A toy brand sells science kits through large retail chains and reopens its suppliers' prices every year. It needs a solar powered transforming walker kit for children from eight up: one set of pieces that builds a walking biped, a tank or a scorpion. This job covers the biped. The pieces that only the other two forms use are designed separately.

The child builds it at a table and runs it outdoors on smooth, level ground. It must start in the sun with nothing to charge or replace, and stay standing when a cloud stops it. Poses set by hand must hold. For the scorpion, the panel must move up behind the body as a tail without unplugging anything.

The buyer's standard panel must be used: 25 × 20.6 × 2.2 mm. The separate barrel fits a 2.4 mm peg behind the head; the scorpion's legs fit 3.4 mm posts, 4 mm long.

The maker is a toy factory with a tool room, moulding, printing, sewing and packing. Its suppliers offer castings, pressings, turned parts, wire, springs, motors, electronics and card.

| Target | Value |
|---|---|
| Volume | 200,000 kits a year |
| Price ex works | 2.60 USD, falling yearly |
| Height × width × depth, standing, arms down | at most 115 × 90 × 75 mm |
| Mass | at most 60 g |
| Supply in full sun | 1.1 V, 0.07 W |
| Pace in full sun | at least 60 steps a minute |
| Weakest light for walking | 70 % of full sun |
| Sun heights the panel can face | 20° to 55° |
| Balance | stands on either foot, at any point of the stride |
| Handling | 5 N pull on any limb |
| Building | no glue or soldering; snips and one small screwdriver |
| Safety | EN 71 |

The designer's answer:

**What 0.07 W has to do**

The toy weighs about 0.5 N. With a short crank, lifting it is a small task; feet scrubbing on the floor cost more. I estimate a peak of 4.1 N·mm at the crank, to be tested. The hard cases are weak light, standing on one foot, and a child pulling a limb with 5 N.

**1. Panel straight to motor**

A capacitor and a starting circuit would help under passing clouds, but they add a board, and the price leaves little for one. I wire the panel directly to one coreless motor, 6 × 12 mm, wound for 1.1 V at 60 mA and 9,000 rpm. Shade is the switch.

**2. Four meshes on two shafts**

- The ratio is 40/8 × (44/12)³ = 246.
- Speed is 9,000/246 = 37 rpm, or 73 steps a minute.
- With 65 % assumed efficiency, rated torque is 0.035 × 246 × 0.65 = 5.6 N·mm. On the panel's 75 mA short-circuit current, stall torque is 7.2 N·mm.
- Dropping one spur stage leaves 7.2 ÷ 3.67 = 2.0 N·mm, so the toy would not walk.
- Doing the same spur reduction in two stages needs 84-tooth wheels. At module 0.35 these are 30 mm across, nearly the depth of the whole gearbox.

Three equal stages with 9.8 mm centres share two shafts, and one compound gear serves twice.

The motor needs 16 mm with its shaft, and the neck between the shoulders is 9 mm wide. It therefore stands upright, and its pinion drives a face gear.

The gears are acetal, which runs dry on steel. Both shafts are nickel-plated steel wire: a 2.3 mm round one, and a 2 mm hexagon that keys the output gear and both wheels.

**3. One crank pin moves a leg and an arm**

Separate hip and knee drives would need more motors. Instead, each wheel carries a pin 2.2 mm off centre, and the two pins stand opposite. The pin carries the leg link. A fork low on the link slides on a fixed gearbox post, so the leg rocks by atan(2.2/17.2) = 7° each way. A peg at the top of the link runs in the arm lever's slot and swings the arm by atan(3.9/13) = 17° each way.

The feet lift 4.4 mm relative to each other. Doubling the crank would roughly double the 4.1 N·mm, beyond stall.

**4. Standing on one foot without shifting weight**

The sole's inner edge is 10.6 mm to its own side of the middle, so the toy would fall inward. A sideways weight shift needs another mechanism. I put two bars on each foot that reach past the middle, 6.6 mm in front and 4 mm behind. The feet's bars circle each other; I estimate 1.4 mm of clearance at the closest point.

**5. A chest that follows the sun and becomes a tail**

The panel rests at 27.5° in the chest. The chest tilts a further 83° on a folding strut, so the panel can face the sun from 62.5° high down to the horizon. The strut turns 181° to carry the chest behind the body.

The strut is two channels joined by a clip. One is trapped in the gearbox and the other snaps into the chest, so the two can be built apart. The leads are soldered at the factory. The channels are therefore open underneath and the clip is slit, and the leads are laid in rather than threaded.

**6. Poses held by the plastic itself**

Metal springs or friction screws at every joint would add pieces and cost. Each posed joint has a plain pin and a moulded spring, preloaded by 0.12 to 0.15 mm; the head's pad springs the chest sides by 0.5 mm. An elbow prong 1.4 mm thick and 7.6 mm long strains by 3 × 1.4 × 0.15 / (2 × 7.6²) = 0.5 %. The upper arm's finger, about 1.4 mm thick and 4.5 mm long, strains most: 3 × 1.4 × 0.12 / (2 × 4.5²) = 1.2 %.

| Joint | Needed | Brake, estimated |
|---|---|---|
| Strut, fully out | 0.1 N × 40 mm = 4 N·mm | 9 N·mm |
| Chest | 0.09 N × 15 mm = 1.4 N·mm | 3 N·mm |
| Upper arm | 0.04 N × 20 mm = 0.8 N·mm | 3 N·mm |
| Elbow | 0.02 N × 14 mm = 0.3 N·mm | 0.5 N·mm |

The elbow has the least margin. These figures are for new joints: ABS under constant strain relaxes, faster in warm sun. The brake left after warm storage has to be measured; where it falls short, the spring must be made wider, which adds force but no strain.

**7. ABS, pushed together**

General-purpose polystyrene is cheaper but too brittle for the snaps. ABS takes them and comes coloured, so nothing is painted. Fixed pegs are mostly 2 mm and grip by four narrow lands with 0.1 mm overlap, which crush to size. That tolerates mould variation; whether a child can push every joint home has still to be tried. Screws are used only where a running joint must not pull off: two at the shoulders and two at the cranks.

**Making**

- 56 mouldings for the biped: blue ABS, white ABS and white acetal, grouped by colour and material in family tools.
- Wheels, arm levers, upper arms, end caps and toes fit both sides, which saves separate mould designs.
- Shells are about 1.2 mm thick, with 1° of draft. Partings step so that only the chest frame needs slides.
- Gears are pin-gated clear of their thrust faces.
- The hexagon axle is sawn from drawn wire. The round shaft is cropped and its ends are formed in one blow. Both are tumbled and plated.
- Bought: motor, panel, four tapping screws and two 0.6 mm leads.

**Assembly**

1. In the right gearbox half, lay the round shaft, face gear, motor with its pinion, axle and remaining gears.
2. Set the lower strut between the cheeks, lead the wires out and close the left half.
3. Fit the shoulder barrel and its tab.
4. Join the upper strut and clip, snap on the chest frame, seat the panel, and fit the rails with the head between them.
5. Plug the chest onto the lower strut and lay in the leads.
6. Press on the wheels with their pins opposite, hang the leg links and screw them on.
7. Close each shin round its thigh and spur, then add side plate, toe, sole and bars. Push the leg onto its link.
8. Fit arm lever, bracket, shoulder screw and cover. Close the forearm and its cheek round the upper arm's elbow, add the fist and its cap, then snap on the arm.

For service, the leg pulls off its link to expose the crank screw, and the gearbox opens at its pegs once the arms, leg links, wheels and barrel are off.

**Check against the brief**

| Target | Verdict |
|---|---|
| Size | Met: 102 × 80 × 63 mm standing, about 66 mm deep in stride, within 115 × 90 × 75 mm. Posing the chest or arms enlarges it |
| Mass | Estimated at 50 g; to be weighed |
| Supply | Met: 1.1 V × 60 mA = 0.066 W, within the panel's 0.07 W |
| Pace | 73 steps a minute by calculation; to be tested |
| Weakest light | 4.1/7.2 = 57 % of full sun by estimate; to be tested |
| Sun heights | Met: 90° − 27.5° = 62.5° down to the horizon, which covers 55° to 20° |
| Buyer's fits | Panel seat 25.4 mm wide for the 25 mm panel; barrel peg 2.4 mm. The scorpion's posts are 4 mm long but taper from 3.4 to 3.2 mm, so the holes in its legs must follow |
| Balance | Bars pass the middle by 4 mm or more; to be tested through the whole stride |
| 5 N pull | To be tested, above all at the pressed joints; any that lets go needs longer pegs or more overlap |
| Building | Met: no glue, and the leads come soldered; pegs, snaps and four cross-recess screws for one small screwdriver |
| EN 71 | To be tested, above all the small pieces and the spurs. Left plain, the spurs' slanting claws would have edges as sharp as about 60°, which could scratch or cut a child, so their corners are rounded by 0.9 mm or more and their edges bevelled by 0.5 mm; axle ends are enclosed |
| Volume | Suits moulding and cut wire; cavity numbers to be set |
| Price | Not costed. Served by the direct wiring, ABS, moulded springs, shared pieces and cut wire. Parts, tools, labour and packing must be added up against 2.60 USD before release, with a plan for the yearly cuts |

Weak spots I accept:

- The contact ratio of a spur mesh can fall to about 1.2 when bearing play opens it.
- The low feet and bars need smooth ground.
- With the arm close to the body, the fist meets the thigh, so the elbow's full 204° needs the arm swung out.

design.py (build123d, millimetres) builds the pieces and their assembly, and ends with product, the parts list, where each made piece names the folder of its shop programs. Its other words: bodies: what moves as one, the first standing still; joins: how the copies of a body hold; joints: a tree, each at 0 in the pose drawn; stops: copies that meet at the end of a range; loops: pins that close a linkage; couples: gears, screws, belts and cables; cables: drawn only; order: each copy with the way it comes from, and how far; show: about six seconds of the product at work; yearly: how many are made in a year; spec: the ratings, loads, sizes and flows of such a product; drives: what moves each axis; balances: it walks, flies, swims or balances. Part 1 of 3:

FILE: design.py
"""Solar three-form walker kit, built as the biped.

One panel feeds one motor. Four meshes turn the crank axle; each crank pin carries a leg, whose fork rocks on a post
of the gearbox and whose top peg swings the arm. The figure faces -y, and its left side is +x.
"""
import math
from functools import cache

from build123d import *


# Outlines are corners (u, v) or (u, v, radius), seen from the SIDE (y, z), the FRONT (x, z) or in PLAN (x, y).
# Each ROOM is the hollow inside a shell
SIDE, FRONT, PLAN = Plane.YZ, Plane.XZ, Plane.XY

# Moulding and fits
WALL = 1.2
DRAFT = math.tan(math.radians(1))
LEAD_IN = 0.3
CRUSH, LAND = 0.1, 0.3  # a fixed peg grips by lands of this width, which overlap by CRUSH on the diameter and give to size
CORE_PLAY = 0.1  # between the lands it is so much clear
PLAY = 0.2  # a running pin is so much smaller than its hole
END_PLAY = 0.2  # along a running pin
PEG = 2.0
BOSS = 4.0
# A joint that is posed by hand has a plain pin. A moulded spring brakes it, and is drawn its preload into what it presses
BRAKE_PIN = 3.2  # of the strut, the chest and the upper arms
PIVOT_PLAY = 0.06

# Axes, as (y, z)
AXLE = (0, 46.5)
CRANK = 2.2
CRANK_PIN = (AXLE[0], AXLE[1] - CRANK)  # the left one; the right one stands opposite
HIP_POST = (3.2, 29.3)
ARM_PEG = (0.2, 57.8)
SHOULDER = (0.2, 73)
ELBOW = (5.3, 64.8)
NECK = (4.6, 90.5)
TOE_PIVOT = (-1.5, 4.2)
SPUR_PIVOT = (19.4, 10.8)
SPLAY_PIVOT = (22.4, 15.6)  # x, and the height along the upper arm, which swings outward about it
SPLAY_STOP = 35
ARM_LEAN = 7  # the upper arm hangs so far back from plumb
FOREARM_DIP = 21

# Gear train: 40/8 x (44/12)^3 = 246 to 1
MODULE = 0.35
PRESSURE_ANGLE = math.radians(20)
SHIFT = 0.3
ADDENDUM = (0.95, 1)  # in modules, of a pinion and of a wheel
BACKLASH = 0.05  # off each tooth
MOTOR_TEETH, CROWN_TEETH, PINION_TEETH, WHEEL_TEETH = 8, 40, 12, 44
SHAFT = (AXLE[0] + MODULE * (PINION_TEETH + WHEEL_TEETH) / 2, AXLE[1])
GEAR_FACE = 1.2
GEAR_HUB = 4.2
GEAR_GATE, OUTPUT_GATE = (3.2, 0), (5, 0)  # on the webs, clear of the hubs' thrust faces and the gearbox's bosses
GATE_WELL_D, GATE_WELL_DEPTH = 1.4, 0.3  # sinks a compound gear's gate, which passes the next wheel
COMPOUND_COLLAR, COMPOUND_LENGTH = 0.3, 3.7
CROWN_WIDTH = 0.9
CROWN_BACK, CROWN_DISC, CROWN_END = -3.6, (-3.0, -2.0), 1.9  # x
FIRST_IDLER_X, SECOND_IDLER_X, OUTPUT_X, GEARS_END = 0, 2.0, 3.8, 5.8
OUTPUT_FACE = (0.2, 1.7)
AXLE_FLATS, AXLE_LENGTH, END_CHAMFER = 2, 25.4, 0.15
SHAFT_D, SHAFT_LENGTH, SHAFT_FLOAT = 2.3, 17, 0.1  # the round shaft is as thick as the axle is over its corners
# Bores sized on ground core pins: their play opens a mesh by 0.1 at most, which leaves a contact ratio of 1.2
GEAR_BORE, SHAFT_SEAT = SHAFT_D + 0.05, SHAFT_D + 0.02
MOTOR_PINION = (-3.7, -1.45)  # its ends along the motor's shaft

# Coreless motor 6 x 12
MOTOR_D, MOTOR_L, MOTOR_SHAFT, MOTOR_REACH, MOTOR_NOSE = 6, 12, 0.8, 4, 2.2
MOTOR_Z = 55.9
LEAD_D, LEAD_X = 0.6, 0.9
CRADLE_RIBS, CRADLE_Y, CRADLE_PLATE_BACK = (57.6, 61.2, 64.8), (5.6, 14.6), 12.6
CRADLE_GRIP, CRADLE_FRONT_HOLE, LEAD_HOLE = 0.06, 2.6, 3.6

# Gearbox: rows of z, front, back, half width
BELLY = [(21, 6.2, 11, 3, 1.4), (22.4, 3.3, 14, 5.6, 3.6), (25.6, 0.2, 16, 7.4, 4.5), (30, -1, 17.8, 8.1, 5), (35, -2.5, 19.5, 8.4, 5.5),
         (38.2, -11, 19.8, 8.4, 5.5), (49.3, -11, 19.8, 8.4, 5.5), (49.7, -10.7, 19.5, 8.15, 5.25), (50.1, -11, 19.8, 8.4, 5.5),
         (52.6, -11, 19.6, 8.4, 5.5), (53.6, -10.4, 19, 7.9, 5), (54.7, -6.5, 15, 4, 2)]
BELLY_ROOM = [(22.4, 6.5, 10.7, 2.7, 1.1), (23.5, 4.2, 13.1, 4.8, 2.7), (26.1, 1.3, 14.9, 6.2, 3.4), (30.2, 0.2, 16.6, 6.9, 3.8), (35.9, -1.4, 18.3, 7.2, 4.3),
              (38.6, -5.6, 18.5, 7.2, 4.3), (43, -8, 18.5, 7.2, 4.3), (46, -9.6, 18.4, 7.1, 4.2), (52, -9.6, 18.3, 7.1, 4.2), (53.1, -6, 14.6, 4, 2)]
SHIELD = [(21.7, 8, 13, 3.6, 1.6), (23.7, 7.6, 16.8, 7.9, 3.2), (27.4, 8.3, 19.4, 10.7, 3.8), (32.4, 10.2, 20.8, 12.1, 3.8), (38.4, 11.6, 21.4, 12.6, 3.8),
          (45, 11.7, 21.5, 12.7, 3.8), (51, 11.6, 21.2, 12.6, 3.8), (55, 11.6, 20, 11.8, 3.2), (57.6, 11.6, 17.6, 9.5, 2)]
SHIELD_ROOM = [(23.2, 9, 12.6, 3.3, 1), (24.8, 8.9, 16.2, 7.2, 2.4), (28.4, 9.9, 18.5, 9.8, 2.7), (36.2, 12.6, 20, 11.3, 2.7),
               (51.8, 12.9, 19.8, 11.3, 2.7), (55.2, 12.8, 18.4, 10.3, 2), (56.3, 12.8, 16.7, 8.6, 1.1)]
SHOULDER_BLOCK = [(-3.1, 59.5), (5.6, 59.5, 3), (5.6, 69.1, 1.6), (-3.1, 69.1)]
BELLY_ARCH = [(-12, 46.2), (-10.5, 44.8), (-9.1, 42.2, 6), (-7.6, 38.6, 3), (-3.4, 35.8), (-3.4, 33), (-12, 33)]
GEAR_HOOD, GEAR_HOOD_HALF = [(-9.2, 40), (-9.2, 55.9, 9.2), (19, 55.9, 9.2), (19, 40)], 7.8
GEAR_ROOM, CROWN_ROOM, BEARING_BOSS, BEARING_WALL_X = 8.25, 7.8, 4.7, 7.6
HUB_WELL, SHAFT_BLISTER_X = (5.4, 7.8), 9.6  # the well for the wheel's hub, inside and outside, and the cap over the shaft's end
CODPIECE = [(-8.2, 42.4), (-9.7, 39.6, 1.5), (-3.1, 29.2, 0.6), (1, 28.6), (-1, 37)]
CODPIECE_STEPS = [(0, 0), (2.9, 0.2), (4.2, 0.7), (5.3, 1.5)]  # x, and how far its outline draws in
CODPIECE_ROOM, CODPIECE_ROOM_X = [(-7.8, 39.3), (-2.6, 31), (2, 31), (0, 39.3)], 2.4
NECK_HALF, NECK_FRONT = 4.5, -7.4
NECK_OUTLINE = [(-8.8, 53), (-6.7, 55.6, 4), (-6.7, 59, 12), (NECK_FRONT, 62), (NECK_FRONT, 69.2, 0.6), (15.4, 69.2, 0.6), (15.4, 53)]
NECK_ROOM = [(-5.5, 51), (-5.5, 59), (-6.2, 62), (-6.2, 67.8), (14.2, 67.8), (14.2, 51)]
TORSO_CHEEK = [(-3, 67.7), (-3, 74.8, 2.5), (15.3, 74.8, 2.5), (15.3, 67.7)]
CASE_PEGS = [(6, 33.4), (1.5, 57.2), (-4.4, 63.2)]
CASE_PEG_L = 2.6
TUBE_D, JOURNAL_D = 5.5, 4.4
POST_D, POST_PIN = 4.1, 2.6
TAIL_POST, TAIL_POST_X, TAIL_POST_D, TAIL_POST_BORE = (16.5, 39.2), (19.5, 23.5), (4.6, 3.4), 1.5  # carries the scorpion's legs
POST_CORES = [(SHOULDER, 3, 13.4), (HIP_POST, 1.9, 12), (TAIL_POST, 2.2, 17.4)]  # place, diameter and end
BARREL_PEG, BARREL_PEG_D, BARREL_PEG_L = (2.1, 66.3), 1.8, 1.6
BARREL_PEG_PAD = [(-7, 64), (-4.5, 64), (-4.5, 68.6), (-7, 68.6)]

# Crank wheel
WHEEL_R, WHEEL_X, WHEEL_WEB = 10.75, (10.1, 13.3), (11.2, 12.3)
WHEEL_RIBS, RIB_HEIGHT, RIB_WIDTH, WHEEL_SPOKES = 24, 0.35, 1.9, 5
WHEEL_WINDOW = [(5.5, -1.1, 0.5), (7.8, -2.2, 0.6), (8.3, 0, 4), (7.8, 2.2, 0.6), (5.5, 1.1, 0.5)]
WHEEL_HUB_X, WHEEL_HUB_R, CRANK_WEB_R = BEARING_WALL_X + 0.15, 2.5, 4.4
CRANK_PIN_D, CRANK_PIN_END = 3.6, 17.2

# Tapping screws with washer heads: thread, length, pitch, washer, head, height
SHOULDER_SCREW = (2, 5, 0.8, 5, 4.2, 2.0)
CRANK_SCREW = (1.7, 4, 0.6, 4.2, 3.0, 1.5)
PILOT, PILOT_ROOM = 0.78, 0.6  # the pilot hole against the thread, and its depth past the tip

# Shoulder barrel and its tab
BARREL, BARREL_R, BARREL_HALF, BARREL_TOP, BARREL_BACK = (-2.5, 68.5), 9, 12.6, 68.9, -3.2
TAB = [(-12.7, 67.8), (-12.55, 64.9, 0.5), (-10.4, 61.8, 1), (-7.7, 61.2), (-7.7, 63), (-10, 67.8)]
TAB_HALF = 2.4
TAB_PEG, TAB_PEG_D, TAB_PEG_Y = (0, 63.8), 1.6, (-11, -8.2)

# Struts and clip, folded under the chest: about the clip's middle, with y along them
STRUT_PIVOT = (SHAFT[0], 71.5)  # over the motor, so that the leads cross the hinge at its axis
STRUT_LENGTH, STRUT_TILT = 13.5, 4.5  # each, from the clip's middle to its pivot
CHEST_PIVOT = (STRUT_PIVOT[0] - 2 * STRUT_LENGTH * math.cos(math.radians(STRUT_TILT)), STRUT_PIVOT[1] + 2 * STRUT_LENGTH * math.sin(math.radians(STRUT_TILT)))
STRUT_HALF, STRUT_R, STRUT_WALL, STRUT_ROOF = 2.8, 2.05, 1.35, 1.15  # half its width and half its height
STRUT_PRONG = 3.4  # the roof ends so far short of each pivot, to let the leads out
CLIP_HALF, CLIP_WALL, CLIP_SIDE, CLIP_SLIT = 5, 1.05, 1.4, 2  # the clip is a sleeve, slit underneath for the leads
CLIP_X = STRUT_HALF + CLIP_SIDE
CLIP_CATCH, CLIP_BARB, CLIP_WING, CLIP_WING_T = (9.8, 11.1), 0.35, 2.4, 1.1  # a wing at each end hooks into its strut
WING_X = STRUT_HALF + 0.05
HINGE_X = CLIP_X + 0.2  # the struts' hubs run between cheeks that stand so far out
STRUT_BED, STRUT_REST = 68.9, (-7.3, -5.7)  # the gearbox's top, and the ledge on which the folded clip lies
# Each cheek's eye holds its pin from below, and a finger, rooted at the shoulder's tube, presses on it from above
EYE_R, EYE_X, EYE_SEAT = 3.4, 10.4, 2.8
EYE_FINGER, EYE_PRELOAD, EYE_SLIT = (-6.3, 0.4), 0.15, 1  # root and tip from the pivot

# Chest
CHEST_HALF, CHEST_INNER, RAIL_X = 17.1, 14.7, (9.6, 13.2, 16, 17.3)
CHEST_SIDE = [(-31.3, 74.4), (-30.3, 75.3), (-29.7, 75.3), (-29.7, 74.4), (-23.8, 72.3), (-10.3, 79.8), (-9.1, 82), (6.8, 84.6), (8.1, 80.7), (8, 79.6),
              (3.2, 79.2), (-1.2, 81.2), (-8.1, 80.5), (-12.2, 72.3), (-13.3, 68.1), (-20.8, 68.3), (-31, 71.4)]
CHEST_WEB = [(-26, 72), (-26, 74.9), (-23.8, 76.5), (-15.5, 81.5), (-4, 85.7), (7, 88.6), (7.9, 88.2), (8, 80.6), (-1.2, 81.6), (-8.4, 80.9), (-13, 72)]
CHEST_ROOM = [(-30.1, 92), (-29.8, 72.2), (-20.7, 69.4), (-10, 69.2), (-10, 60), (14, 60), (14, 92)]
CHEST_PLAN, CHEST_CORNER = [(67, 16.1), (72, 17), (86, 17.25)], (1.6, -32, -29.6)  # half widths at z; the front corners' chamfer
LIP_TOP, LIP_HALF = 74.4, 12.9
SEAT_RIBS = [(10.7, 11.9, -27.6, -13.6), (11.2, 15, -23.6, -22.3)]  # under the panel
SEAT_SIDE = [(-28, 70.9), (-20.7, 68.9), (-13.4, 68.8), (-13.4, 81), (-28, 73.4)]
PANEL_STOP_X, PANEL_STOP_Y, PANEL_STOP_TOP = 11, (-9.9, -8.7), 82.8  # a rib behind the panel
# The chest's hinge, from its pivot: two saddles carry the strut's pins, and beside each a pair of jaws brakes them and hooks over them
SADDLE, SADDLE_X = [(-6.4, -4.1), (-3.2, 1.2), (3.85, 1.2, 0.6), (3.95, -4.8), (-3.4, -4.8)], (HINGE_X, 5.9)
JAW_X, JAW_T, JAW_TOP, JAW_FOOT = (6.9, 10.2), 1, 2.1, -4.8
JAW_PRELOAD, JAW_BARB = 0.12, 0.35
CHEST_STOP = 83  # there the floor's edge between the saddles lies flat on the strut
CHEST_FOOT, CHEST_FOOT_Y = [(11.2, 75.65), (12.6, 75.65), (12.7, 80.7), (15, 80.7), (15, 84.6), (11.3, 84.6)], (-0.7, 2)  # stands on the shoulder's tube
CHEST_VENTS, CHEST_VENT_Y, CHEST_VENT_W = (9.2, 13.5), (-28.5, -24.5), 1.1
RAIL_PEGS, RAIL_PAD_X = [(-15.8, 78.8), (3.4, 85.4)], 12.9
RAIL = [(-29.6, 74.5), (-29.2, 75.5), (-24.5, 78.7, 20), (-16, 83.2, 30), (-4.5, 87.5, 40), (7.2, 90.9, 0.8), (9.6, 89.8, 0.8), (10.6, 81.6), (8.2, 80.8),
        (6.9, 84.7), (-9.2, 82.1), (-10.4, 79.9), (-23.8, 72.4)]
RAIL_ROOM = [(-30, 72.6), (-23.8, 76.8, 20), (-15.5, 81.8, 30), (-4.1, 85.9, 40), (7, 88.9), (8.4, 88.5), (9.6, 78), (-24, 70)]
RAIL_NOTCH = (-16, -9.4)
RAIL_TAB = [(16.7, [(-28.4, 74.9), (-23.8, 72.7), (-20.6, 74.5), (-20.8, 77.4)]), (17.7, [(-24.4, 74.6), (-23.4, 73.7), (-21.4, 74.8), (-21.6, 76.2)])]
RAIL_LEDGES = [(11.8, 2, 8), (11.3, 9.3, 11.3)]  # hold the panel down: inner edge, and both ends along the panel
RAIL_BOSS_R, RAIL_BOSS_X, NECK_PIN = 2.4, 13.3, 2.2

# Solar panel
PANEL_W, PANEL_L, PANEL_T, PANEL_TILT = 25, 20.6, 2.2, 27.5
PANEL_FOOT = (-28.4, 71.9)  # the front edge of its back
CELL_W, CELL_L, CELL_T, CELL_GAP, CELL_LINES, BUS_BAR = 22.4, 8.5, 0.3, 1.6, 5, 1
PAD_AT, PAD_R = (4, 18), 1.2  # solder pads on its back
LEAD_BIGHT = [((4, 12.6, -1), (1, 0.2, 0)), ((8.6, 15.4, -1.2), (0, 1, 0))]  # places and headings behind it

# Head: sections at y, half outlines from the crown down
HEAD_SEAM, SEAM_LEAN = 3.4, 2.6  # above the ears the seam leans forward
HELMET = [(HEAD_SEAM, [(0, 102.1, 30), (7.2, 101.4, 1.2), (8.5, 93, 2), (8.2, 89.5, 0.6)]),
          (-1.2, [(0, 101.7, 30), (7.1, 101, 1.2), (8.3, 93, 2), (8, 90.1, 0.6)]),
          (-4.8, [(0, 100.4, 30), (6.9, 99.7, 1.2), (7.9, 93.1, 2), (7.5, 90.8, 0.6)]),
          (-7.9, [(0, 97.7, 30), (6.4, 97.2, 1.1), (7.2, 93.3, 2), (6.8, 91.5, 0.6)]),
          (-9.8, [(0, 95.2, 30), (5.8, 94.9, 0.7), (6.4, 93.5, 1), (6, 92.5, 0.5)])]
BROW = [HELMET[-1], (-10.2, [(0, 94.9, 30), (5.55, 94.65, 0.3), (6.05, 93.5, 0.5), (5.75, 92.8, 0.2)])]
HELMET_ROOM = [(HEAD_SEAM + 0.1, [(6.1, 100.2), (7.2, 93), (7, 90.7)]), (-2.9, [(5.9, 99.2), (6.8, 93), (6.6, 91.6)]),
               (-7.2, [(5.2, 95.9), (5.7, 93.6), (5.5, 92.8)])]
FOREHEAD = [(-10.4, [(5.4, 103), (1.9, 95.1)]), (-4.4, [(3, 102.5), (1.7, 97.7)])]
FOREHEAD_WALL, FOREHEAD_HALF = [(-11, 93.4), (-3, 96.3), (-3, 104), (-11, 104)], 3.3
FACE_ROOM = [(HEAD_SEAM + 0.1, [(4.6, 92.6), (4.6, 84.2)]), (-3.3, [(3.9, 92.4), (3.9, 84.4)]), (-5.1, [(0.6, 92.3), (0.6, 84.5)])]
FACE = [(0, -6.7, 0.6), (5.2, -4.2, 2), (5.9, HEAD_SEAM)]
MASK, MASK_RISE = [(0, 88.2), (1.4, 87.1), (3.5, 88.2), (3.7, 84), (5.1, 84), (5.3, 91.8)], 0.5  # eyes and cheek bars stand proud round the mouth
FACE_Z, CHIN_Z, CHIN_LIP = (83.6, 92), (82.6, 84.5), 0.7
NOSE = [(-5, [(1.6, 91.6), (1.3, 88.6), (0.5, 87.6)]), (-6.5, [(1.5, 91.5), (1.2, 88.6), (0.45, 87.7)]), (-7.8, [(0.4, 90.4), (0.35, 88.9), (0.2, 88.5)])]
EAR = [(0, 4), (7.6, 4), (7.4, 6.5, 2.5), (5.6, 8.8, 1.6), (2, 9.4), (0, 9.4)]
EAR_ROOM = [(0, 0), (6.25, 0), (6.2, 6), (4.8, 7.6), (2, 8), (0, 8)]
NECK_BOSS = [(0, 7.5), (2.9, 7.5), (2.5, RAIL_X[0]), (0, RAIL_X[0])]
NECK_PAD, NECK_PRELOAD = 4.8, 0.5  # a pad on the left boss springs the sides of the chest apart by so much
SKULL_BACK = 12.4
SKULL = [(0, [(0, 101.8, 30), (7.1, 101.1, 1.2), (8.4, 93, 2), (7.8, 86.1, 3), (4.9, 83.1, 2)]),
         (HEAD_SEAM, [(0, 102.1, 30), (7.2, 101.4, 1.2), (8.5, 93, 2), (7.9, 86, 3), (5, 83, 2)]),
         (7, [(0, 101.9, 30), (7.15, 101.2, 1.2), (8.4, 93, 2), (7.8, 86.1, 3), (4.9, 83.2, 2)]),
         (10.2, [(0, 101, 30), (7, 100.4, 1.2), (8.2, 93, 2), (7.5, 86.4, 3), (4.7, 83.6, 2)]),
         (SKULL_BACK, [(0, 98.6, 30), (6.9, 98.2, 1), (7.8, 92.8, 2), (6.9, 86.9, 2.6), (4.3, 84.4, 1.8)])]
SKULL_ROOM = [(-0.1, [(6.1, 100.1), (7.2, 93), (6.7, 86.4), (4.5, 84.3)]), (8, [(5.8, 99.7), (7, 93), (6.5, 86.6), (4.3, 84.6)]),
              (11.1, [(5.3, 96.9), (6.4, 93), (6.1, 87), (4, 85.2)])]
HEAD_PEGS, HEAD_JOINT, HEAD_PEG_L = [(4.4, 96.6), (-4.4, 96.6)], 1.4, 3
SOCKET_PEG, SOCKET_PLATE, SOCKET_BLOCK, SOCKET_Y = 3, (8, 6), (5.8, 4.4), (13.5, 16, 17.4)

# Shoulder
LEVER_X, LEVER_R, LEVER_SKIRT_X = (16.1, 18.6), 6.4, 13
LEVER_TAIL = [(4.3, -3), (4.1, -8), (2.9, -17.9, 1.6)]
LEVER_SLOT, ARM_PEG_D = (-15.3, -9.6), 2.8
SHOULDER_PEGS, SHOULDER_PEG_D = [(4.2, 0.6), (0, 4.25)], 1.6
BRACKET_X = (LEVER_X[1], 20.3)
BRACKET = [(-21.5, 65.5, 0.7), (-23, 67.7, 0.7), (-19.2, 71.5), (-17.2, 71.5), (-6.8, 78, 0.6), (3, 79.4, 4), (7.6, 73.5, 5), (4.4, 66.2, 5), (-3.4, 66.6, 4),
           (-6.4, 69.9), (-16.6, 67.6)]
BRACKET_PLAN = [(18, -24), (19.4, -24), (20.4, -15), (20.4, 9), (18, 9)]
BRACKET_TIP, BRACKET_TIP_X = [(-21.45, 65.6, 0.6), (-22.9, 67.7, 0.6), (-19.15, 71.4), (-17.4, 71.3), (-15.6, 68.6), (-16.8, 67.65)], 18.3
# Cover: discs of x, y, radius and splay, at one height
COVER_Z = 79
COVER_SHAPE = [(BRACKET_X[1], 3.8, 9.8, 0), (24, 4, 9.5, 3), (26.9, 4.4, 9, 7), (27.8, 4.5, 8.1, 7), (28.2, 4.6, 5.6, 7)]
COVER_ROOM = [(BRACKET_X[1] - 0.1, 3.8, 8.6, 0), (23.9, 4, 8.3, 3), (26.3, 4.3, 7.7, 7), (26.9, 4.5, 5.6, 7)]
COVER_NOTCH = [(-9, 75.1), (1.3, 75.9, 1.8), (2.05, 70.35, 1.1), (0.6, 70.35), (0.5, 67), (-9, 67)]
COVER_JAW = [(BRACKET_X[1], [(0, 69.1), (6.8, 69.1, 3), (9, 72), (0, 72)]), (26.2, [(0, 69.3), (6.4, 69.3, 3), (8.4, 72), (0, 72)])]
COVER_PIN, COVER_PIN_D, COVER_PIN_X = (-3.9, 80.9), 1.5, 17.6
GROOVE_X, GROOVE_TOP, GROOVE_WINDOW = 27.3, 20.6, 11.7  # from GROOVE_WINDOW up it goes through the cover
PIN_WALL_X, STOP_X = 20.5, 23.6  # the walls that carry the pin and the window's top reach in so far

# Arm, about the elbow. The elbow's axis is square to the upper arm and the forearm curves inward
ARM_SLOT, ARM_SLOT_TOP, ARM_X, ARM_TOP = (26.1, 27.6), 7.6, (24.7, 29.3), 18.7
UPPER_ARM = [(ARM_X[0], 0), (ARM_SLOT[0], 0), (ARM_SLOT[0], ARM_SLOT_TOP, 0.7), (ARM_SLOT[1], ARM_SLOT_TOP, 0.7), (ARM_SLOT[1], 0), (ARM_X[1], 0), (ARM_X[1], 4.6),
             (29.9, 11.5, 30), (28.75, ARM_TOP), (20.9, ARM_TOP, 0.8), (20.9, 13.1, 0.3), (26.6, 12.75, 0.6), (26.6, 11.2), (ARM_X[0], 8.6)]
UPPER_ARM_HALF, PRONG_HALF, PRONG_EYE = 1.45, 1, 3.8  # the inner prong is narrower, and lies in the floor of the cover's groove
ELBOW_PRELOAD = 0.15  # the forearm's cheek squeezes the prongs together by so much
# The arm's head is solid round the cover's pin. The finger under it brakes the pin and catches it
FINGER_ROOT, FINGER_SLIT, FINGER_PRELOAD, FINGER_BARB = 4.5, 0.9, 0.12, 0.45
ELBOW_PIN, ELBOW_PIN_L, ELBOW_GAP, ELBOW_R = 2.4, 1.4, (24.6, 29.4), 4.1
FOREARM_SEAM, FOREARM_STEP = 26, -8.6
FOREARM = [(ELBOW_R, ELBOW_R, ELBOW_R - 0.1), (-2.4, ELBOW_R, 3.5), (-4.6, 2), (FOREARM_STEP + 0.1, -0.7), (FOREARM_STEP - 0.2, -0.3), (-16.6, -0.3, 2),
           (-19.5, -1.3, 0.4), (-19.9, -5.6, 0.6), (-15, -7.2, 2), (-7, -7.2, 2), (-3, -ELBOW_R), (ELBOW_R, -ELBOW_R, ELBOW_R - 0.1)]
ELBOW_FORK = [(6, 6), (-5.4, 6), (-3.6, 0), (-3.6, -8), (6, -8)]
FOREARM_PLAN = [(FOREARM_SEAM, 5), (32.9, 5), (31.2, -3.6), (30.1, -7.5), (27.3, -14.6), (22.3, -20.1), (18.7, -20.1), (20.7, FOREARM_STEP),
                (FOREARM_SEAM, FOREARM_STEP)]
FOREARM_SHOULDER = (0, 0, 0.3, 2, 2, 1.4, 0, 0, 0)  # above the hand, each corner of the plan draws in by so much
CHEEK_PLAN = [(27, 5), (22.8, 5), (22.8, -2), (20.7, FOREARM_STEP - 0.1), (27, FOREARM_STEP - 0.1)]
# Two pockets in the forearm's inner face, with a rib between them: bottom and top, front, and the front at the floor
FOREARM_POCKETS, POCKET_BACK, POCKET_X = [(-2.8, -1.5, -18, -15), (-6, -3.9, -15.4, -15)], -9.8, (18, 20.5, 24)
ELBOW_DISC, ELBOW_DISC_X, ELBOW_TOE_IN = [(0, -1), (3.75, -1), (3.7, 0.05), (3.2, 0.55), (0, 0.55)], 31.9, 11
ELBOW_SLIT, ELBOW_SLIT_X = [(-1.3, -1.9), (1.7, -1.9), (1.7, -0.9), (-1.3, -0.9)], 31.5
FOREARM_CORING, FOREARM_CORING_X = [(-8, -5.6, 0.5), (-5.4, -5, 0.5), (-5.4, -2.3, 0.5), (-8, -2.3, 0.5)], 27.6  # behind the hand
CHEEK_PEGS, CHEEK_PEG_L, HAND_PEGS = [(-6.2, -1.6), (-6.4, -4.7)], 3, [(-10.2, -4), (-13.3, -4)]
HAND_Z, HAND_MID = (-6.9, -1.7), -4
HAND_ARM = [(31.7, -3.5), (34.6, -5.2), (34.8, -9.5, 8), (32.5, -16.8, 14), (29, -22.7), (24, -19.5), (23.5, -18.8), (27.5, -14.7), (30.4, -7.6)]
HAND_PALM = [(23.6, -19), (24.6, -19.4), (24.4, -22.6), (27.2, -25), (26.6, -26.2), (22.8, -28.1), (21.8, -27.2), (21.9, -23.8), (21.2, -22.4), (21.9, -20.6)]
HAND_FINGERS = [(22.6, -24.2), (22.6, -26.6), (21.2, -27.3), (17.5, -27, 0.6), (15.4, -22.4, 0.5), (16, -21.2, 0.4), (17.3, -21.1, 0.4), (18.7, -24.3, 0.8)]
HAND_ROD, HAND_ROD_R = [(23.6, -27.9), (27.6, -24.9), (30.4, -20.9)], 1.25
HAND_POCKET = [(32.2, -6.4), (33.4, -7), (33.5, -9.5), (31.3, -16.3), (28.5, -20.9), (25.5, -18.6), (28.7, -15.3)]
CAP_AT, CAP_SPLAY, CAP_PEG = (34.3, -4.2, HAND_MID), 27, 3.2
CAP_PEG_L, CAP_NECK, CAP_DEPTH = 4, 4.4, 6.4
CAP = [(0, 0), (2.7, 0), (2.75, 2.25), (3.2, 2.3), (3.1, 8.2, 3), (0, 8.2)]

# Leg: the left one, as it stands
LINK_X = (13.7, 15.6)
LINK = [(-3.2, 61.2, 3.2), (3.7, 61.2, 3.2), (6.4, 42, 10), (7.2, 23.5, 1.2), (4.7, 23.5), (4.5, 24.1), (4.5, 31.2, 1.25), (1.9, 31.2, 1.25), (1.9, 24.1),
        (1.7, 23.5), (-2.4, 23.5, 3.6), (-3.4, 33, 12)]
HIP_BLOCK = [(-5.9, 41.2, 1.4), (6.4, 41.2, 1.4), (6.4, 45.4, 1), (2.2, 47.7, 1.5), (-1.9, 47.7, 1.5), (-5.9, 44.4, 1)]
HIP_PEGS = [(-4.1, 42.9), (4.2, 43.4)]
THIGH_X = (19.3, 21.9)
THIGH = [(-7.3, 44.3, 1), (-3.4, 46.3, 1), (9, 45.6, 1.5), (10, 41.8, 1), (4.8, 35), (3.4, 28.6, 2), (-8.6, 29.6, 2), (-10.6, 37), (-11.5, 39.4), (-7.5, 41.7)]
THIGH_KNOB, THIGH_KNOB_X = [(-6, 41.2, 1.5), (6.6, 41.4, 1.8), (6.6, 45.4, 1.8), (-6, 44.6, 1.5)], 23.4
THIGH_RECESS = [(-2, 42.6), (2.4, 42.6), (2.4, 43.8), (-2, 43.8)]
THIGH_NOTCHES, THIGH_NOTCH_Z = [(-1.8, -0.4), (0.9, 2.3)], 44.9
THIGH_WAY = [(-12.1, 40.5), (-10.8, 36.5), (4.7, 31), (6.4, 36.5)]  # through the top of the inner shin
SHIN_SEAM, SHIN_INNER, ANKLE_X, ANKLE_Z = 22, 17.6, (18.9, 29.5), 3
SHIN = [(-15, 35.4), (-11.8, 39.1), (-2.5, 37.8), (14.5, 29.5), (16.5, 9.5), (1, 8.2), (-10.2, 12.6)]
SHIN_FACETS = [(26.4, [(-14.7, 35.2), (-11.6, 38.7), (-2.6, 37.4), (14.2, 29.3), (16.2, 9.7), (1, 8.35), (-10, 12.7)]),
               (28.8, [(-13.6, 34.6), (-11, 37.2), (-2.8, 36.2), (12.6, 28.9), (14.8, 10), (1, 8.45), (-9, 12.75)]),
               (30.4, [(-12.4, 33.8), (-10.6, 35.2), (-3.2, 34.6), (0.5, 31), (4.5, 11), (1, 8.6), (-7.9, 12.8)])]
SHIN_ROOM = [(21.9, [(-13.7, 35.1), (-11.3, 37.8), (-2.8, 36.6), (13.3, 28.7), (15.2, 10.6), (1.2, 9.4), (-9.2, 13.5)]),
             (26.1, [(-13.4, 34.9), (-11.1, 37.4), (-2.9, 36.2), (13, 28.5), (14.9, 10.8), (1.2, 9.55), (-9, 13.6)]),
             (27.7, [(-12.7, 34.5), (-10.7, 36.3), (-3, 35.3), (11.9, 28.2), (13.9, 11), (1.2, 9.65), (-8.3, 13.65)]),
             (29.2, [(-11.6, 33.6), (-10.3, 34.6), (-3.5, 34), (0.2, 30.6), (4, 11.6), (1, 9.8), (-7.3, 13.7)])]
KNEE, KNEE_X = [(-17.8, 36.6, 1.5), (-17.2, 38.7, 1), (-12, 39.6, 1), (-10.4, 36), (-9.7, 16), (-11.2, 16)], (18.3, 26.2)
KNEE_ROOM = [(-16.3, 36.4), (-16, 37.5), (-12, 38.1), (-11.5, 31), (-14.6, 31)]
KNEE_POCKET = [(-0.1, [(-17, 29.4), (-13.7, 29.2), (-13.7, 25.4), (-15.5, 24.6)]), (1.1, [(-17, 29.35), (-13.75, 29.15), (-13.75, 25.45), (-15.5, 24.65)]),
               (1.7, [(-17, 29.3), (-13.9, 29.1), (-14.2, 28.2), (-16, 27.8)])]  # from the seam
BAND = [(-11.7, 16.4), (-10.9, 12.1), (0.5, 8.1), (0.5, 14.6)]
BAND_SIDE, BAND_X = [(-8.7, 16.1), (-8.2, 12), (0.3, 8.4), (0.3, 14.4)], 30.8
SHIN_VENT, VENT_STEP, VENT_SIZE, VENT_DIP, VENT_X, VENTS = (5.8, 26.5), (0.9, -5.7), (12.4, 2.9), -20, 26.8, 3
SHIN_SOCKET, SHIN_SOCKET_D, SHIN_SOCKET_X = (1.8, 10.7), (2.6, 5), (30.2, 32.2)
ANKLE = [(-7.6, ANKLE_Z), (-7.6, 9.8), (-6, 12.6), (13.6, 11), (13, ANKLE_Z, 1)]
ANKLE_ROOM = [(-6.4, 4.2), (-6.4, 9.6), (-4.6, 13), (12.4, 12), (11.9, 4.2)]
ANKLE_ROLL, ANKLE_R = (-8, 6.9), 3.2
THIGH_PEGS, SHIN_PEGS, PLATE_PEGS = [(-6, 32.6), (0.6, 32.4)], [(-5, 17), (10.2, 7.2)], [(-8.6, 27), (9.6, 24)]
SOLE_PEGS, SOLE_PEG_L, TOE_PIN = [(25.2, 2.6), (25.2, 6.2)], 2.6, 2.2  # under the outer shin
PLATE_X = (16, SHIN_INNER)
PLATE = [(-14.6, 35, 2), (-11, 38.1, 2), (-4.6, 37.4), (10, 32.6), (22.5, 23, 2), (25.8, 7.8, 1), (9, 4.8), (-5.4, 3.9, 0.8), (-8, 5.8, 0.8)]
PLATE_WINDOWS = [[(-10.4, 32.6, 1), (-9.5, 28.9, 1), (1, 26.3), (1, 30.1)], [(-8, 24.4, 1), (-7.3, 21.2, 1), (0.6, 19), (0, 22.6)],
                 [(10.2, 20.4), (11, 16.7), (18.6, 14.7, 1), (18, 18.4, 1)], [(-5.7, 16.6, 1), (-4.9, 13.2, 1), (12.6, 10.2), (14.8, 12)]]
PLATE_RIBS, PLATE_RIB_SIZE = [(6.2, 8.6), (12, 8.6), (9.2, 6.3), (15, 7.2)], (5, 1.5)
SPUR = [(16.9, 13.4, 2.4), (25, 13), (25, 8), (19.6, 8.1), (18.6, 6.8, 0.4), (17.4, 6.8, 0.4), (16.9, 10.6)]  # its eye, and the arm that carries the claw
SPUR_HEEL = [(18.6, 12), (18.6, 13.05), (20.4, 13.78), (23, 14.08, 0.5), (23, 12)]  # meets the shin's stop when the spur is swung up
SPUR_EYE = (22.15, 24.85)
SPUR_PLAN = [(SPUR_EYE[0], 16), (SPUR_EYE[1], 16), (SPUR_EYE[1], 22.3), (29.2, 22.5, 0.6), (28.3, 24.2), (SPUR_EYE[0], 24, 0.8)]
# The claw is a plate that slants outward from the bend. Its corners are rounded and its edges bevelled, for the child's skin
SPUR_CLAW = [(-0.4, 14.1, 1), (6.7, 12.1, 1), (8.8, 8.1, 1), (6.5, 3.9, 0.9), (5.2, 4.3, 0.9), (4, 7.2), (-0.4, 7.4, 1)]
SPUR_BEND, CLAW_SPLAY, CLAW_HALF, CLAW_BEVEL = (28.6, 23.5), 30, 1.15, 0.5
SPUR_LUG, SPUR_STOP = [(15, 8.7), (21.9, 8.4, 2.3), (21.9, 13.3, 2.3), (15, 13.6)], [(13, 6.6), (16.6, 6.6), (16.6, 13.9), (15.2, 13.9), (15.2, 10), (13, 10)]
SPUR_LEAF, SPUR_PAD, SPUR_PRELOAD = 1, [(20.6, 9.9), (21.6, 9.9), (21.6, 11.7), (20.6, 11.7)], 0.12  # the inner lug is a leaf that brakes the spur

# Foot
TOE_X, TOE_HALF = 24.2, 6.6
TOE_PLAN = [(0, -23.7, 4), (4.6, -20.3, 5), (TOE_HALF, -14, 20), (TOE_HALF - 0.05, 2)]
TOE_SIDE = [(-24, 0), (-11.5, 0), (-1.5, 1), (1.5, 1.2, 2.8), (1.5, 7.4, 2.9), (-4, 7.4, 2), (-12.4, 4.7), (-24, 3)]
TOE_DOME = [(2.8, [(0, -22.4, 3.2), (3.8, -19.6, 4), (5.4, -13.4)], -10.9), (6.6, [(0, -20.7, 3), (3.4, -18.6, 3), (5, -13.4)], -11.6),
            (10, [(0, -18.2, 2.4), (2.7, -16.8, 2), (3.6, -13.4)], -12.2)]
TOE_CROWN = [(-24, 5.6), (-13.4, 9.6), (-10, 9.6), (-10, 12), (-24, 12)]  # flattens the dome
TOE_ROOM = [(-0.1, [(0, -22.3, 3), (3.6, -19.6, 4), (5.3, -13.8)], -9), (1.9, [(0, -21.6, 3), (3.3, -19.2, 3.6), (5, -13.8)], -9),
            (3.4, [(0, -20.4, 3), (2.9, -18.4, 3), (4.2, -13.6)], -9),
            (6, [(0, -19.2, 2.2), (2.4, -17.6, 2), (3.8, -13.4)], -9), (7.7, [(0, -15.2, 1.5), (2.2, -14.5, 1), (2.9, -13)], -9)]
TOE_BACK, TOE_REST = -11.5, (-13.8, -12.4)
TOE_PAD, TOE_PRELOAD = 4.4, 0.12  # pads round its pins bear on the ankle, which spreads its cheeks by so much
TOE_NOTCH, TOE_NOTCH_R, TOE_NOTCH_Z = (0, -12), 1.1, 8.7
SOLE = [(19.4, -10.6), (20.8, -13.4, 1), (27.6, -13.4, 1), (29, -10.6), (29, 2), (31.4, 2), (32.8, 10.2), (16, 10.2), (16, 2), (19.4, 2)]
HEEL = [(17.2, 9), (31.4, 9), (31.4, 10.9), (33.2, 10.9), (34.4, 20, 1.5), (17.2, 20)]
HEEL_CAP = [(2.4, [(27.7, 14.2), (33, 14.2), (33.8, 19.5, 1.2), (27.7, 19.5)]), (5, [(28, 14.4), (30.4, 14.4), (30.6, 17.4, 0.8), (28, 17.4)])]
SOLE_BLOCK, SOLE_BLOCK_Z = [(11, -1.6, 0.4), (15.7, -1.6), (15.7, 12.6), (10.6, 12.6, 0.8)], 4.6
SOLE_BLOCK_SIDE = [(-2, -1), (-2, 2.2), (1.4, 5), (14, 5), (14, -1)]
SOLE_BRIDGE, SOLE_NOTCH = (15, 17, 2.4, 10), (9, 12, 6.1, 7.3)
SOLE_HOLES, SOLE_HOLE_D, SOLE_HOLE_Z = [(13.4, 4), (13.2, 9.4)], 2.4, 3.5
SOLE_POCKETS = [[(20.6, -10.2), (21.6, -12.1), (26.8, -12.1), (27.8, -10.2), (27.8, 0.2), (20.6, 0.2)],
                [(17.4, 8.4), (31, 8.4), (31, 12), (32.2, 12.1), (33, 18.8), (18.4, 18.8), (18.4, 9.4)]]
BAR_PEGS, LUG_Z, RING_R, RING_WEB = [(15, -4), (14.6, 15)], 1.3, 2.3, 3.4
BAR_TONGUE = (1.2, 15.6)  # it lies under the sole's block and carries a second peg: how far it passes the peg, and its outer edge
BAR_Y, BAR_WIDTH, BAR_HEIGHT, BAR_TIP = (-14.2, 19.3), 1.8, (1.8, 1.4), (-6.6, -4)  # front and rear
BAR_CHAMFER = 0.55  # the bars of the two feet circle each other 1.4 apart or more
BAR_ROOT, BAR_ROOT_Z = (8.4, 12.2, 16.9), 4.2


# Outlines and drafted bodies

def level(view, h):
    """The plane of a view at that x, y or z."""
    return view.offset(-h if view is FRONT else h)


def sketch(view, h, corners):
    """A face from its corners, each rounded by its own radius."""
    spots, ends = [Vector(c[0], c[1]) for c in corners], []
    for k, corner in enumerate(corners):
        here = spots[k]
        back, on = (spots[k - 1] - here).normalized(), (spots[(k + 1) % len(spots)] - here).normalized()
        if len(corner) < 3:
            ends.append((here,))
            continue
        half = math.radians(back.get_angle(on)) / 2
        run, rise = corner[2] / math.tan(half), corner[2] / math.sin(half) - corner[2]
        ends.append((here + back * run, here + (back + on).normalized() * rise, here + on * run))
    edges = []
    for this, following in zip(ends, ends[1:] + ends[:1]):
        if len(this) == 3:
            edges.append(Edge.make_three_point_arc(*this))
        edges.append(Edge.make_line(this[-1], following[0]))
    return level(view, h) * Face(Wire(edges))


def inset(corners, by):
    """The outline moved inward by so much."""
    spots = [Vector(c[0], c[1]) for c in corners]
    turn = math.copysign(1, sum(a.cross(b).Z for a, b in zip(spots, spots[1:] + spots[:1])))
    moved = []
    for k, corner in enumerate(corners):
        a, b = (spots[k] - spots[k - 1]).normalized(), (spots[(k + 1) % len(spots)] - spots[k]).normalized()
        spot = spots[k] + Vector(-a.Y - b.Y, a.X + b.X) * (turn * by / (1 + a.dot(b)))
        moved.append((spot.X, spot.Y, *(max(r - by * math.copysign(1, turn * a.cross(b).Z), 0.1) for r in corner[2:])))
    return moved


def both_sides(half):
    """A whole outline from its right half."""
    return [*half, *((-c[0], *c[1:]) for c in reversed(half) if c[0])]


def oblong(u0, u1, v0, v1, *radius):
    return [(u0, v0, *radius), (u1, v0, *radius), (u1, v1, *radius), (u0, v1, *radius)]


def capsule(at, length, width, angle=0):
    c, s = math.cos(math.radians(angle)), math.sin(math.radians(angle))
    return [(at[0] + u * c - v * s, at[1] + u * s + v * c, r) for u, v, r in oblong(-length / 2, length / 2, -width / 2, width / 2, 0.42 * width)]


def lofted(view, sections, smooth=False):
    """A body through outlines, each given as (level, corners)."""
    with BuildPart() as body:
        loft([sketch(view, h, corners) for h, corners in sections], ruled=not smooth)
    return body.part


def pad(view, corners, start, end, edge=0):
    """A drafted extrusion, widest at its start, with a chamfer round its end."""
    lean, way = abs(end - start) * DRAFT, math.copysign(1, end - start)
    rim = [(end - way * edge, inset(corners, lean))] if edge else []
    return lofted(view, [(start, corners), *rim, (end, inset(corners, lean + edge))])


def prism(view, corners, start, end):
    with BuildPart() as body:
        extrude(sketch(view, start, corners), abs(end - start), dir=(level(view, end).origin - level(view, start).origin).normalized())
    return body.part


def turned(view, at, profile):
    """A round body about the axis through at, from corners (radius, level)."""
    with BuildPart() as body:
        revolve(sketch(FRONT, 0, [(c[0], -c[1] if view is FRONT else c[1], *c[2:]) for c in profile]), Axis.Z)
    return view.location * Pos(*at) * body.part


def boss(view, at, d, start, end):
    """A drafted round post, widest at its start."""
    return turned(view, at, [(0, start), (d / 2, start), (d / 2 - abs(end - start) * DRAFT, end), (0, end)])

def peg(view, at, d, start, end):
    """A straight pin with a lead-in at its end."""
    return turned(view, at, [(0, start), (d / 2, start), (d / 2, end - math.copysign(LEAD_IN, end - start)), (d / 2 - LEAD_IN, end), (0, end)])


def ribbed(view, at, d, start, end):
    """A peg that grips a hole of diameter d by four lands."""
    cross = [prism(view, oblong(at[0] - u, at[0] + u, at[1] - v, at[1] + v), start, end) for u, v in ((d, LAND / 2), (LAND / 2, d))]
    return peg(view, at, d - CORE_PLAY, start, end) + (peg(view, at, d + CRUSH, start, end - math.copysign(0.05, end - start)) & (cross[0] + cross[1]))


def pivot_pins(at, d, start, end):
    """A pin to each side, for holes of diameter d."""
    return [peg(SIDE, at, d - PIVOT_PLAY, way * start, way * end) for way in (1, -1)]


def bore(view, at, d, mouth, end):
    """A straight hole with a lead-in at its mouth."""
    way, lead = math.copysign(1, end - mouth), LEAD_IN / 2
    return turned(view, at, [(0, mouth - way * lead), (d / 2 + 2 * lead, mouth - way * lead), (d / 2, mouth + way * lead), (d / 2, end), (0, end)])


def hexagon(flats, turn=0):
    return [(flats / math.sqrt(3) * math.cos(math.radians(a + turn)), flats / math.sqrt(3) * math.sin(math.radians(a + turn))) for a in range(0, 360, 60)]


def lands(d, mouth, end, turn=0, count=3):
    """Lands that stand in a hole along z and grip a shaft of size d, each with a ramp."""
    r, way = (d - CRUSH) / 2, math.copysign(1, end - mouth)
    outline = [(r + 0.4, mouth + way * 0.1), (r, mouth + way * 0.7), (r, end + way), (r + 0.4, end + way)]
    return [Rot(0, 0, turn + angle) * prism(FRONT, outline, -LAND / 2, LAND / 2) for angle in range(0, 360, 360 // count)]


def axle_socket(mouth, end, turn=0):
    """A hexagonal hole with a lead-in. Its flats drive, and a land on each holds the axle."""
    room = hexagon(AXLE_FLATS + CORE_PLAY / 2, turn)
    hole = lofted(PLAN, [(mouth - 0.1, inset(room, -LEAD_IN)), (mouth + LEAD_IN - 0.1, room), (end, room)])
    return hole - lands(AXLE_FLATS, mouth, end, turn + 30, 6)


def pilot_hole(view, at, screw, mouth):
    return bore(view, at, PILOT * screw[0], mouth, mouth - screw[1] - PILOT_ROOM)


def other_hand(piece):
    with BuildPart() as twin:
        add(mirror(piece, Plane.YZ, mode=Mode.PRIVATE))
    return twin.part


# Drive

def teeth(count, shift, z):
    """An involute gear's outline at height z. On +x a pinion has a tooth, and a wheel a gap."""
    pitch = MODULE * count / 2
    base, root, tip = pitch * math.cos(PRESSURE_ANGLE), pitch - MODULE * (1.25 - shift), pitch + MODULE * (ADDENDUM[shift < 0] + shift)
    half = (MODULE * (math.pi / 2 + 2 * shift * math.tan(PRESSURE_ANGLE)) - BACKLASH) / (2 * pitch) + math.tan(PRESSURE_ANGLE) - PRESSURE_ANGLE

    def flank(r):
        roll = math.acos(min(base / r, 1))
        return half - math.tan(roll) + roll

    def spot(r, angle):
        return Vector(r * math.cos(angle), r * math.sin(angle), z)

    step, edges = 2 * math.pi / count, []
    radii = (root, (max(base, root) + tip) / 2 - 0.1 * MODULE, tip)
    for k in (n + (shift < 0) / 2 for n in range(count)):
        up, down = [spot(r, k * step - flank(r)) for r in radii], [spot(r, k * step + flank(r)) for r in reversed(radii)]
        edges += [Edge.make_three_point_arc(*up), Edge.make_line(up[-1], down[0]), Edge.make_three_point_arc(*down),
                  Edge.make_line(down[-1], spot(root, (k + 1) * step - flank(root)))]
    return Face(Wire(edges))


def make_motor_can():
    with BuildPart() as can:
        with Locations((0, 0, -MOTOR_L / 2)):
            Cylinder(MOTOR_D / 2, MOTOR_L)
        fillet(can.edges().group_by(Axis.Z)[-1], 0.4)
        with Locations((0, 0, 0.2)):
            Cylinder(MOTOR_NOSE / 2, 0.6)
        with Locations((0, 0, -MOTOR_L)):
            Cylinder(MOTOR_D / 2 - 0.5, 0.8, mode=Mode.SUBTRACT)  # the rear cap, where the leads leave
        with Locations((0, 0, 0.5)):
            Hole(MOTOR_SHAFT / 2 + 0.03, MOTOR_L - 1.5)
    return can.part


def make_motor_shaft():
    with BuildPart() as shaft:
        with Locations((0, 0, MOTOR_REACH)):
            Cylinder(MOTOR_SHAFT / 2, MOTOR_REACH + MOTOR_L - 3, align=(Align.CENTER, Align.CENTER, Align.MAX))
        chamfer(shaft.edges().group_by(Axis.Z)[-1], 0.1)
    return shaft.part


def make_motor_pinion():
    """Three lands in its bore grip the motor's shaft."""
    length, r = MOTOR_PINION[1] - MOTOR_PINION[0], (MOTOR_SHAFT - CRUSH) / 2
    grip = lands(2 * r, length, -1)
    with BuildPart() as pinion:
        extrude(teeth(MOTOR_TEETH, SHIFT, 0), length, dir=(0, 0, 1))
        add(bore(PLAN, (0, 0), MOTOR_SHAFT + CORE_PLAY, length, -1) - grip, mode=Mode.SUBTRACT)
        add(turned(PLAN, (0, 0), [(0, -1), (r, -1), (r, length - 0.6), (r + 0.2, length), (0, length)]), mode=Mode.SUBTRACT)
    return pinion.part


def make_face_gear():
    """Crown teeth that take the motor's pinion, and the first spur pinion. Its z is the figure's x."""
    pitch, datum = MODULE * CROWN_TEETH / 2, -MODULE * (MOTOR_TEETH / 2 + SHIFT)
    rim, tip, foot = pitch + CROWN_WIDTH / 2, datum + 0.85 * MODULE, CROWN_DISC[1] - 0.1
    flank = [(MODULE * math.pi / 4 - 1.5 * BACKLASH - (z - datum) * math.tan(PRESSURE_ANGLE), z) for z in (foot, tip)]
    with BuildPart() as gear:
        add(turned(PLAN, (0, 0), [(0, CROWN_BACK), (GEAR_HUB / 2, CROWN_BACK), (GEAR_HUB / 2, CROWN_DISC[0]),
                                  (rim + 0.1, CROWN_DISC[0]), (rim + 0.1, CROWN_DISC[1]), (0, CROWN_DISC[1])]))
        extrude(teeth(PINION_TEETH, SHIFT, CROWN_DISC[1]), CROWN_END - CROWN_DISC[1], dir=(0, 0, 1))
        tooth = prism(FRONT, both_sides(flank), rim - CROWN_WIDTH, rim)
        with PolarLocations(0, CROWN_TEETH, 180 / CROWN_TEETH):
            add(tooth)
        add(bore(PLAN, (0, 0), GEAR_BORE, CROWN_BACK, CROWN_END + 1), mode=Mode.SUBTRACT)
    return gear.part


def make_compound_gear():
    step = COMPOUND_COLLAR + GEAR_FACE
    with BuildPart() as gear:
        add(boss(PLAN, (0, 0), GEAR_HUB, COMPOUND_COLLAR, 0))
        extrude(teeth(WHEEL_TEETH, -SHIFT, COMPOUND_COLLAR), GEAR_FACE, dir=(0, 0, 1))
        extrude(teeth(PINION_TEETH, SHIFT, step), COMPOUND_LENGTH - step, dir=(0, 0, 1))
        add(bore(PLAN, (0, 0), GEAR_BORE, 0, COMPOUND_LENGTH + 1), mode=Mode.SUBTRACT)
        add(boss(PLAN, GEAR_GATE, GATE_WELL_D, 0, COMPOUND_COLLAR + GATE_WELL_DEPTH), mode=Mode.SUBTRACT)
    return gear.part


def make_output_gear():
    length = GEARS_END - OUTPUT_X - 0.1
    with BuildPart() as gear:
        add(boss(PLAN, (0, 0), GEAR_HUB, 0, length))
        extrude(teeth(WHEEL_TEETH, -SHIFT, OUTPUT_FACE[0]), OUTPUT_FACE[1] - OUTPUT_FACE[0], dir=(0, 0, 1))
        add(axle_socket(0, length + 0.1), mode=Mode.SUBTRACT)
    return gear.part


def make_axle():
    """Drawn hexagon wire, with its corners and ends broken."""
    end = AXLE_LENGTH / 2
    with BuildPart() as axle:
        Cylinder(SHAFT_D / 2, AXLE_LENGTH)
        chamfer(axle.edges().filter_by(GeomType.CIRCLE), END_CHAMFER)
        add(prism(PLAN, hexagon(AXLE_FLATS), -end - 1, end + 1), mode=Mode.INTERSECT)
    return axle.part


def make_gear_shaft():
    with BuildPart() as shaft:
        Cylinder(SHAFT_D / 2, SHAFT_LENGTH)
        chamfer(shaft.edges().filter_by(GeomType.CIRCLE), END_CHAMFER)
    return shaft.part


def make_crank_wheel():
    """Its z is the distance from the figure's middle, and its pin lies on +x."""
    (inner, outer), (web0, web1), rim, face = WHEEL_X, WHEEL_WEB, WHEEL_R - WALL, LINK_X[0] - END_PLAY
    section = [(0, WHEEL_HUB_X), (WHEEL_HUB_R - 0.1, WHEEL_HUB_X), (WHEEL_HUB_R, web0), (rim, web0), (rim + 0.1, inner),
               (WHEEL_R - 0.05, inner), (WHEEL_R, web1), (WHEEL_R - 0.05, outer - 0.3), (WHEEL_R - 0.35, outer),
               (rim + 0.1, outer), (rim, web1), (CRANK_WEB_R, web1), (CRANK_WEB_R - 0.1, face), (0, face)]
    rib = pad(PLAN, oblong(WHEEL_R - 0.5, WHEEL_R + RIB_HEIGHT, -RIB_WIDTH / 2, RIB_WIDTH / 2), web1, inner + 0.1)
    window = prism(PLAN, WHEEL_WINDOW, web0 - 0.1, web1 + 0.1)
    with BuildPart() as wheel:
        add(turned(PLAN, (0, 0), section))
        with PolarLocations(0, WHEEL_RIBS):
            add(rib)
        with PolarLocations(0, WHEEL_SPOKES, 180):
            add(window, mode=Mode.SUBTRACT)
        add(peg(PLAN, (CRANK, 0), CRANK_PIN_D - PLAY, web1, CRANK_PIN_END))
        add(pilot_hole(PLAN, (CRANK, 0), CRANK_SCREW, CRANK_PIN_END), mode=Mode.SUBTRACT)
        add(axle_socket(WHEEL_HUB_X, AXLE_LENGTH / 2, 90), mode=Mode.SUBTRACT)
    return wheel.part


def tapping_screw(d, length, pitch, washer, head, height):
    with BuildPart() as screw:
        add(turned(PLAN, (0, 0), [(0, -length), (d / 4, -length), (d / 2, pitch - length), (d / 2, 0), (washer / 2, 0), (washer / 2, 0.5),
                                  (head / 2, 0.5), (head / 2, height, 0.55 * height), (0, height)]))
        arm = lofted(PLAN, [(height + 0.1, oblong(-0.3 * head, 0.3 * head, -0.25, 0.25)), (0.5, oblong(-0.3, 0.3, -0.2, 0.2))])
        with PolarLocations(0, 2, 0, 180):
            add(arm, mode=Mode.SUBTRACT)  # cross recess
    return screw.part


def make_shoulder_screw():
    return tapping_screw(*SHOULDER_SCREW)


def make_crank_screw():
    return tapping_screw(*CRANK_SCREW)


# Gearbox and torso

def hull(rows, seam, smooth=False):
    """Half a body through rows, from the seam outward, with draft on its ends too."""
    start, slope = seam - 1, 0.06
    sections = [(z, [(start, front + slope * start), (half, front + slope * half, r), (half, back - slope * half, r), (start, back - slope * start)])
                for z, front, back, half, r in rows]
    return lofted(PLAN, sections, smooth) & pad(SIDE, oblong(-20, 30, rows[0][0] + 0.02, rows[-1][0] - 0.02), seam, 14)


def barrel_peg_slot():
    """The hole for the barrel's peg runs out to the seam, so that the core forms it."""
    (x, z), d = BARREL_PEG, BARREL_PEG_D
    slot = oblong(-d, x + (d + CRUSH) / 2, z - d / 2, z + d / 2, 0.4 * d)
    return lofted(FRONT, [(NECK_FRONT - LEAD_IN / 2, inset(slot, -LEAD_IN)), (NECK_FRONT + LEAD_IN / 2, slot), (NECK_FRONT + BARREL_PEG_L + 0.2, slot)])


def strut_eye():
    """What stands on a cheek round the strut's pin, and the hole and the slit that frees its finger."""
    (y, z), (root, tip), top = STRUT_PIVOT, EYE_FINGER, TORSO_CHEEK[1][1]
    seat, centre = z + BRAKE_PIN / 2 - EYE_PRELOAD, (y, z + PIVOT_PLAY / 2)  # the pin lies on the bottom of its hole
    under = seat + 0.18
    slit = [(y + root, under - EYE_SLIT, 0.35), (y + tip + EYE_SLIT, under - EYE_SLIT), (y + tip + EYE_SLIT, top + 1), (y + tip, top + 1), (y + tip, under),
            (y + root, under, 0.35)]
    hole = bore(SIDE, centre, BRAKE_PIN + PIVOT_PLAY, HINGE_X, EYE_X + 1) + boss(SIDE, STRUT_PIVOT, BRAKE_PIN + 0.4, EYE_X + 1, HINGE_X + EYE_SEAT)
    shoe = prism(SIDE, oblong(y - 1, y + tip - 0.05, seat, top), 0, HINGE_X + EYE_SEAT)
    return ([boss(SIDE, STRUT_PIVOT, 2 * EYE_R, HINGE_X, EYE_X) & prism(SIDE, oblong(0, 20, 60, top - 0.2), 0, EYE_X + 1),
             pad(SIDE, oblong(SHOULDER[0] + 1, y + tip + 0.2, under - EYE_SLIT - WALL, top), HINGE_X, EYE_X)],
            [hole - shoe, pad(SIDE, slit, EYE_X + 0.1, HINGE_X - 0.1) - shoe])


STRUT_PLACE = Pos(0, *STRUT_PIVOT) * Rot(-STRUT_TILT, 0, 0) * Pos(0, -STRUT_LENGTH, 0)
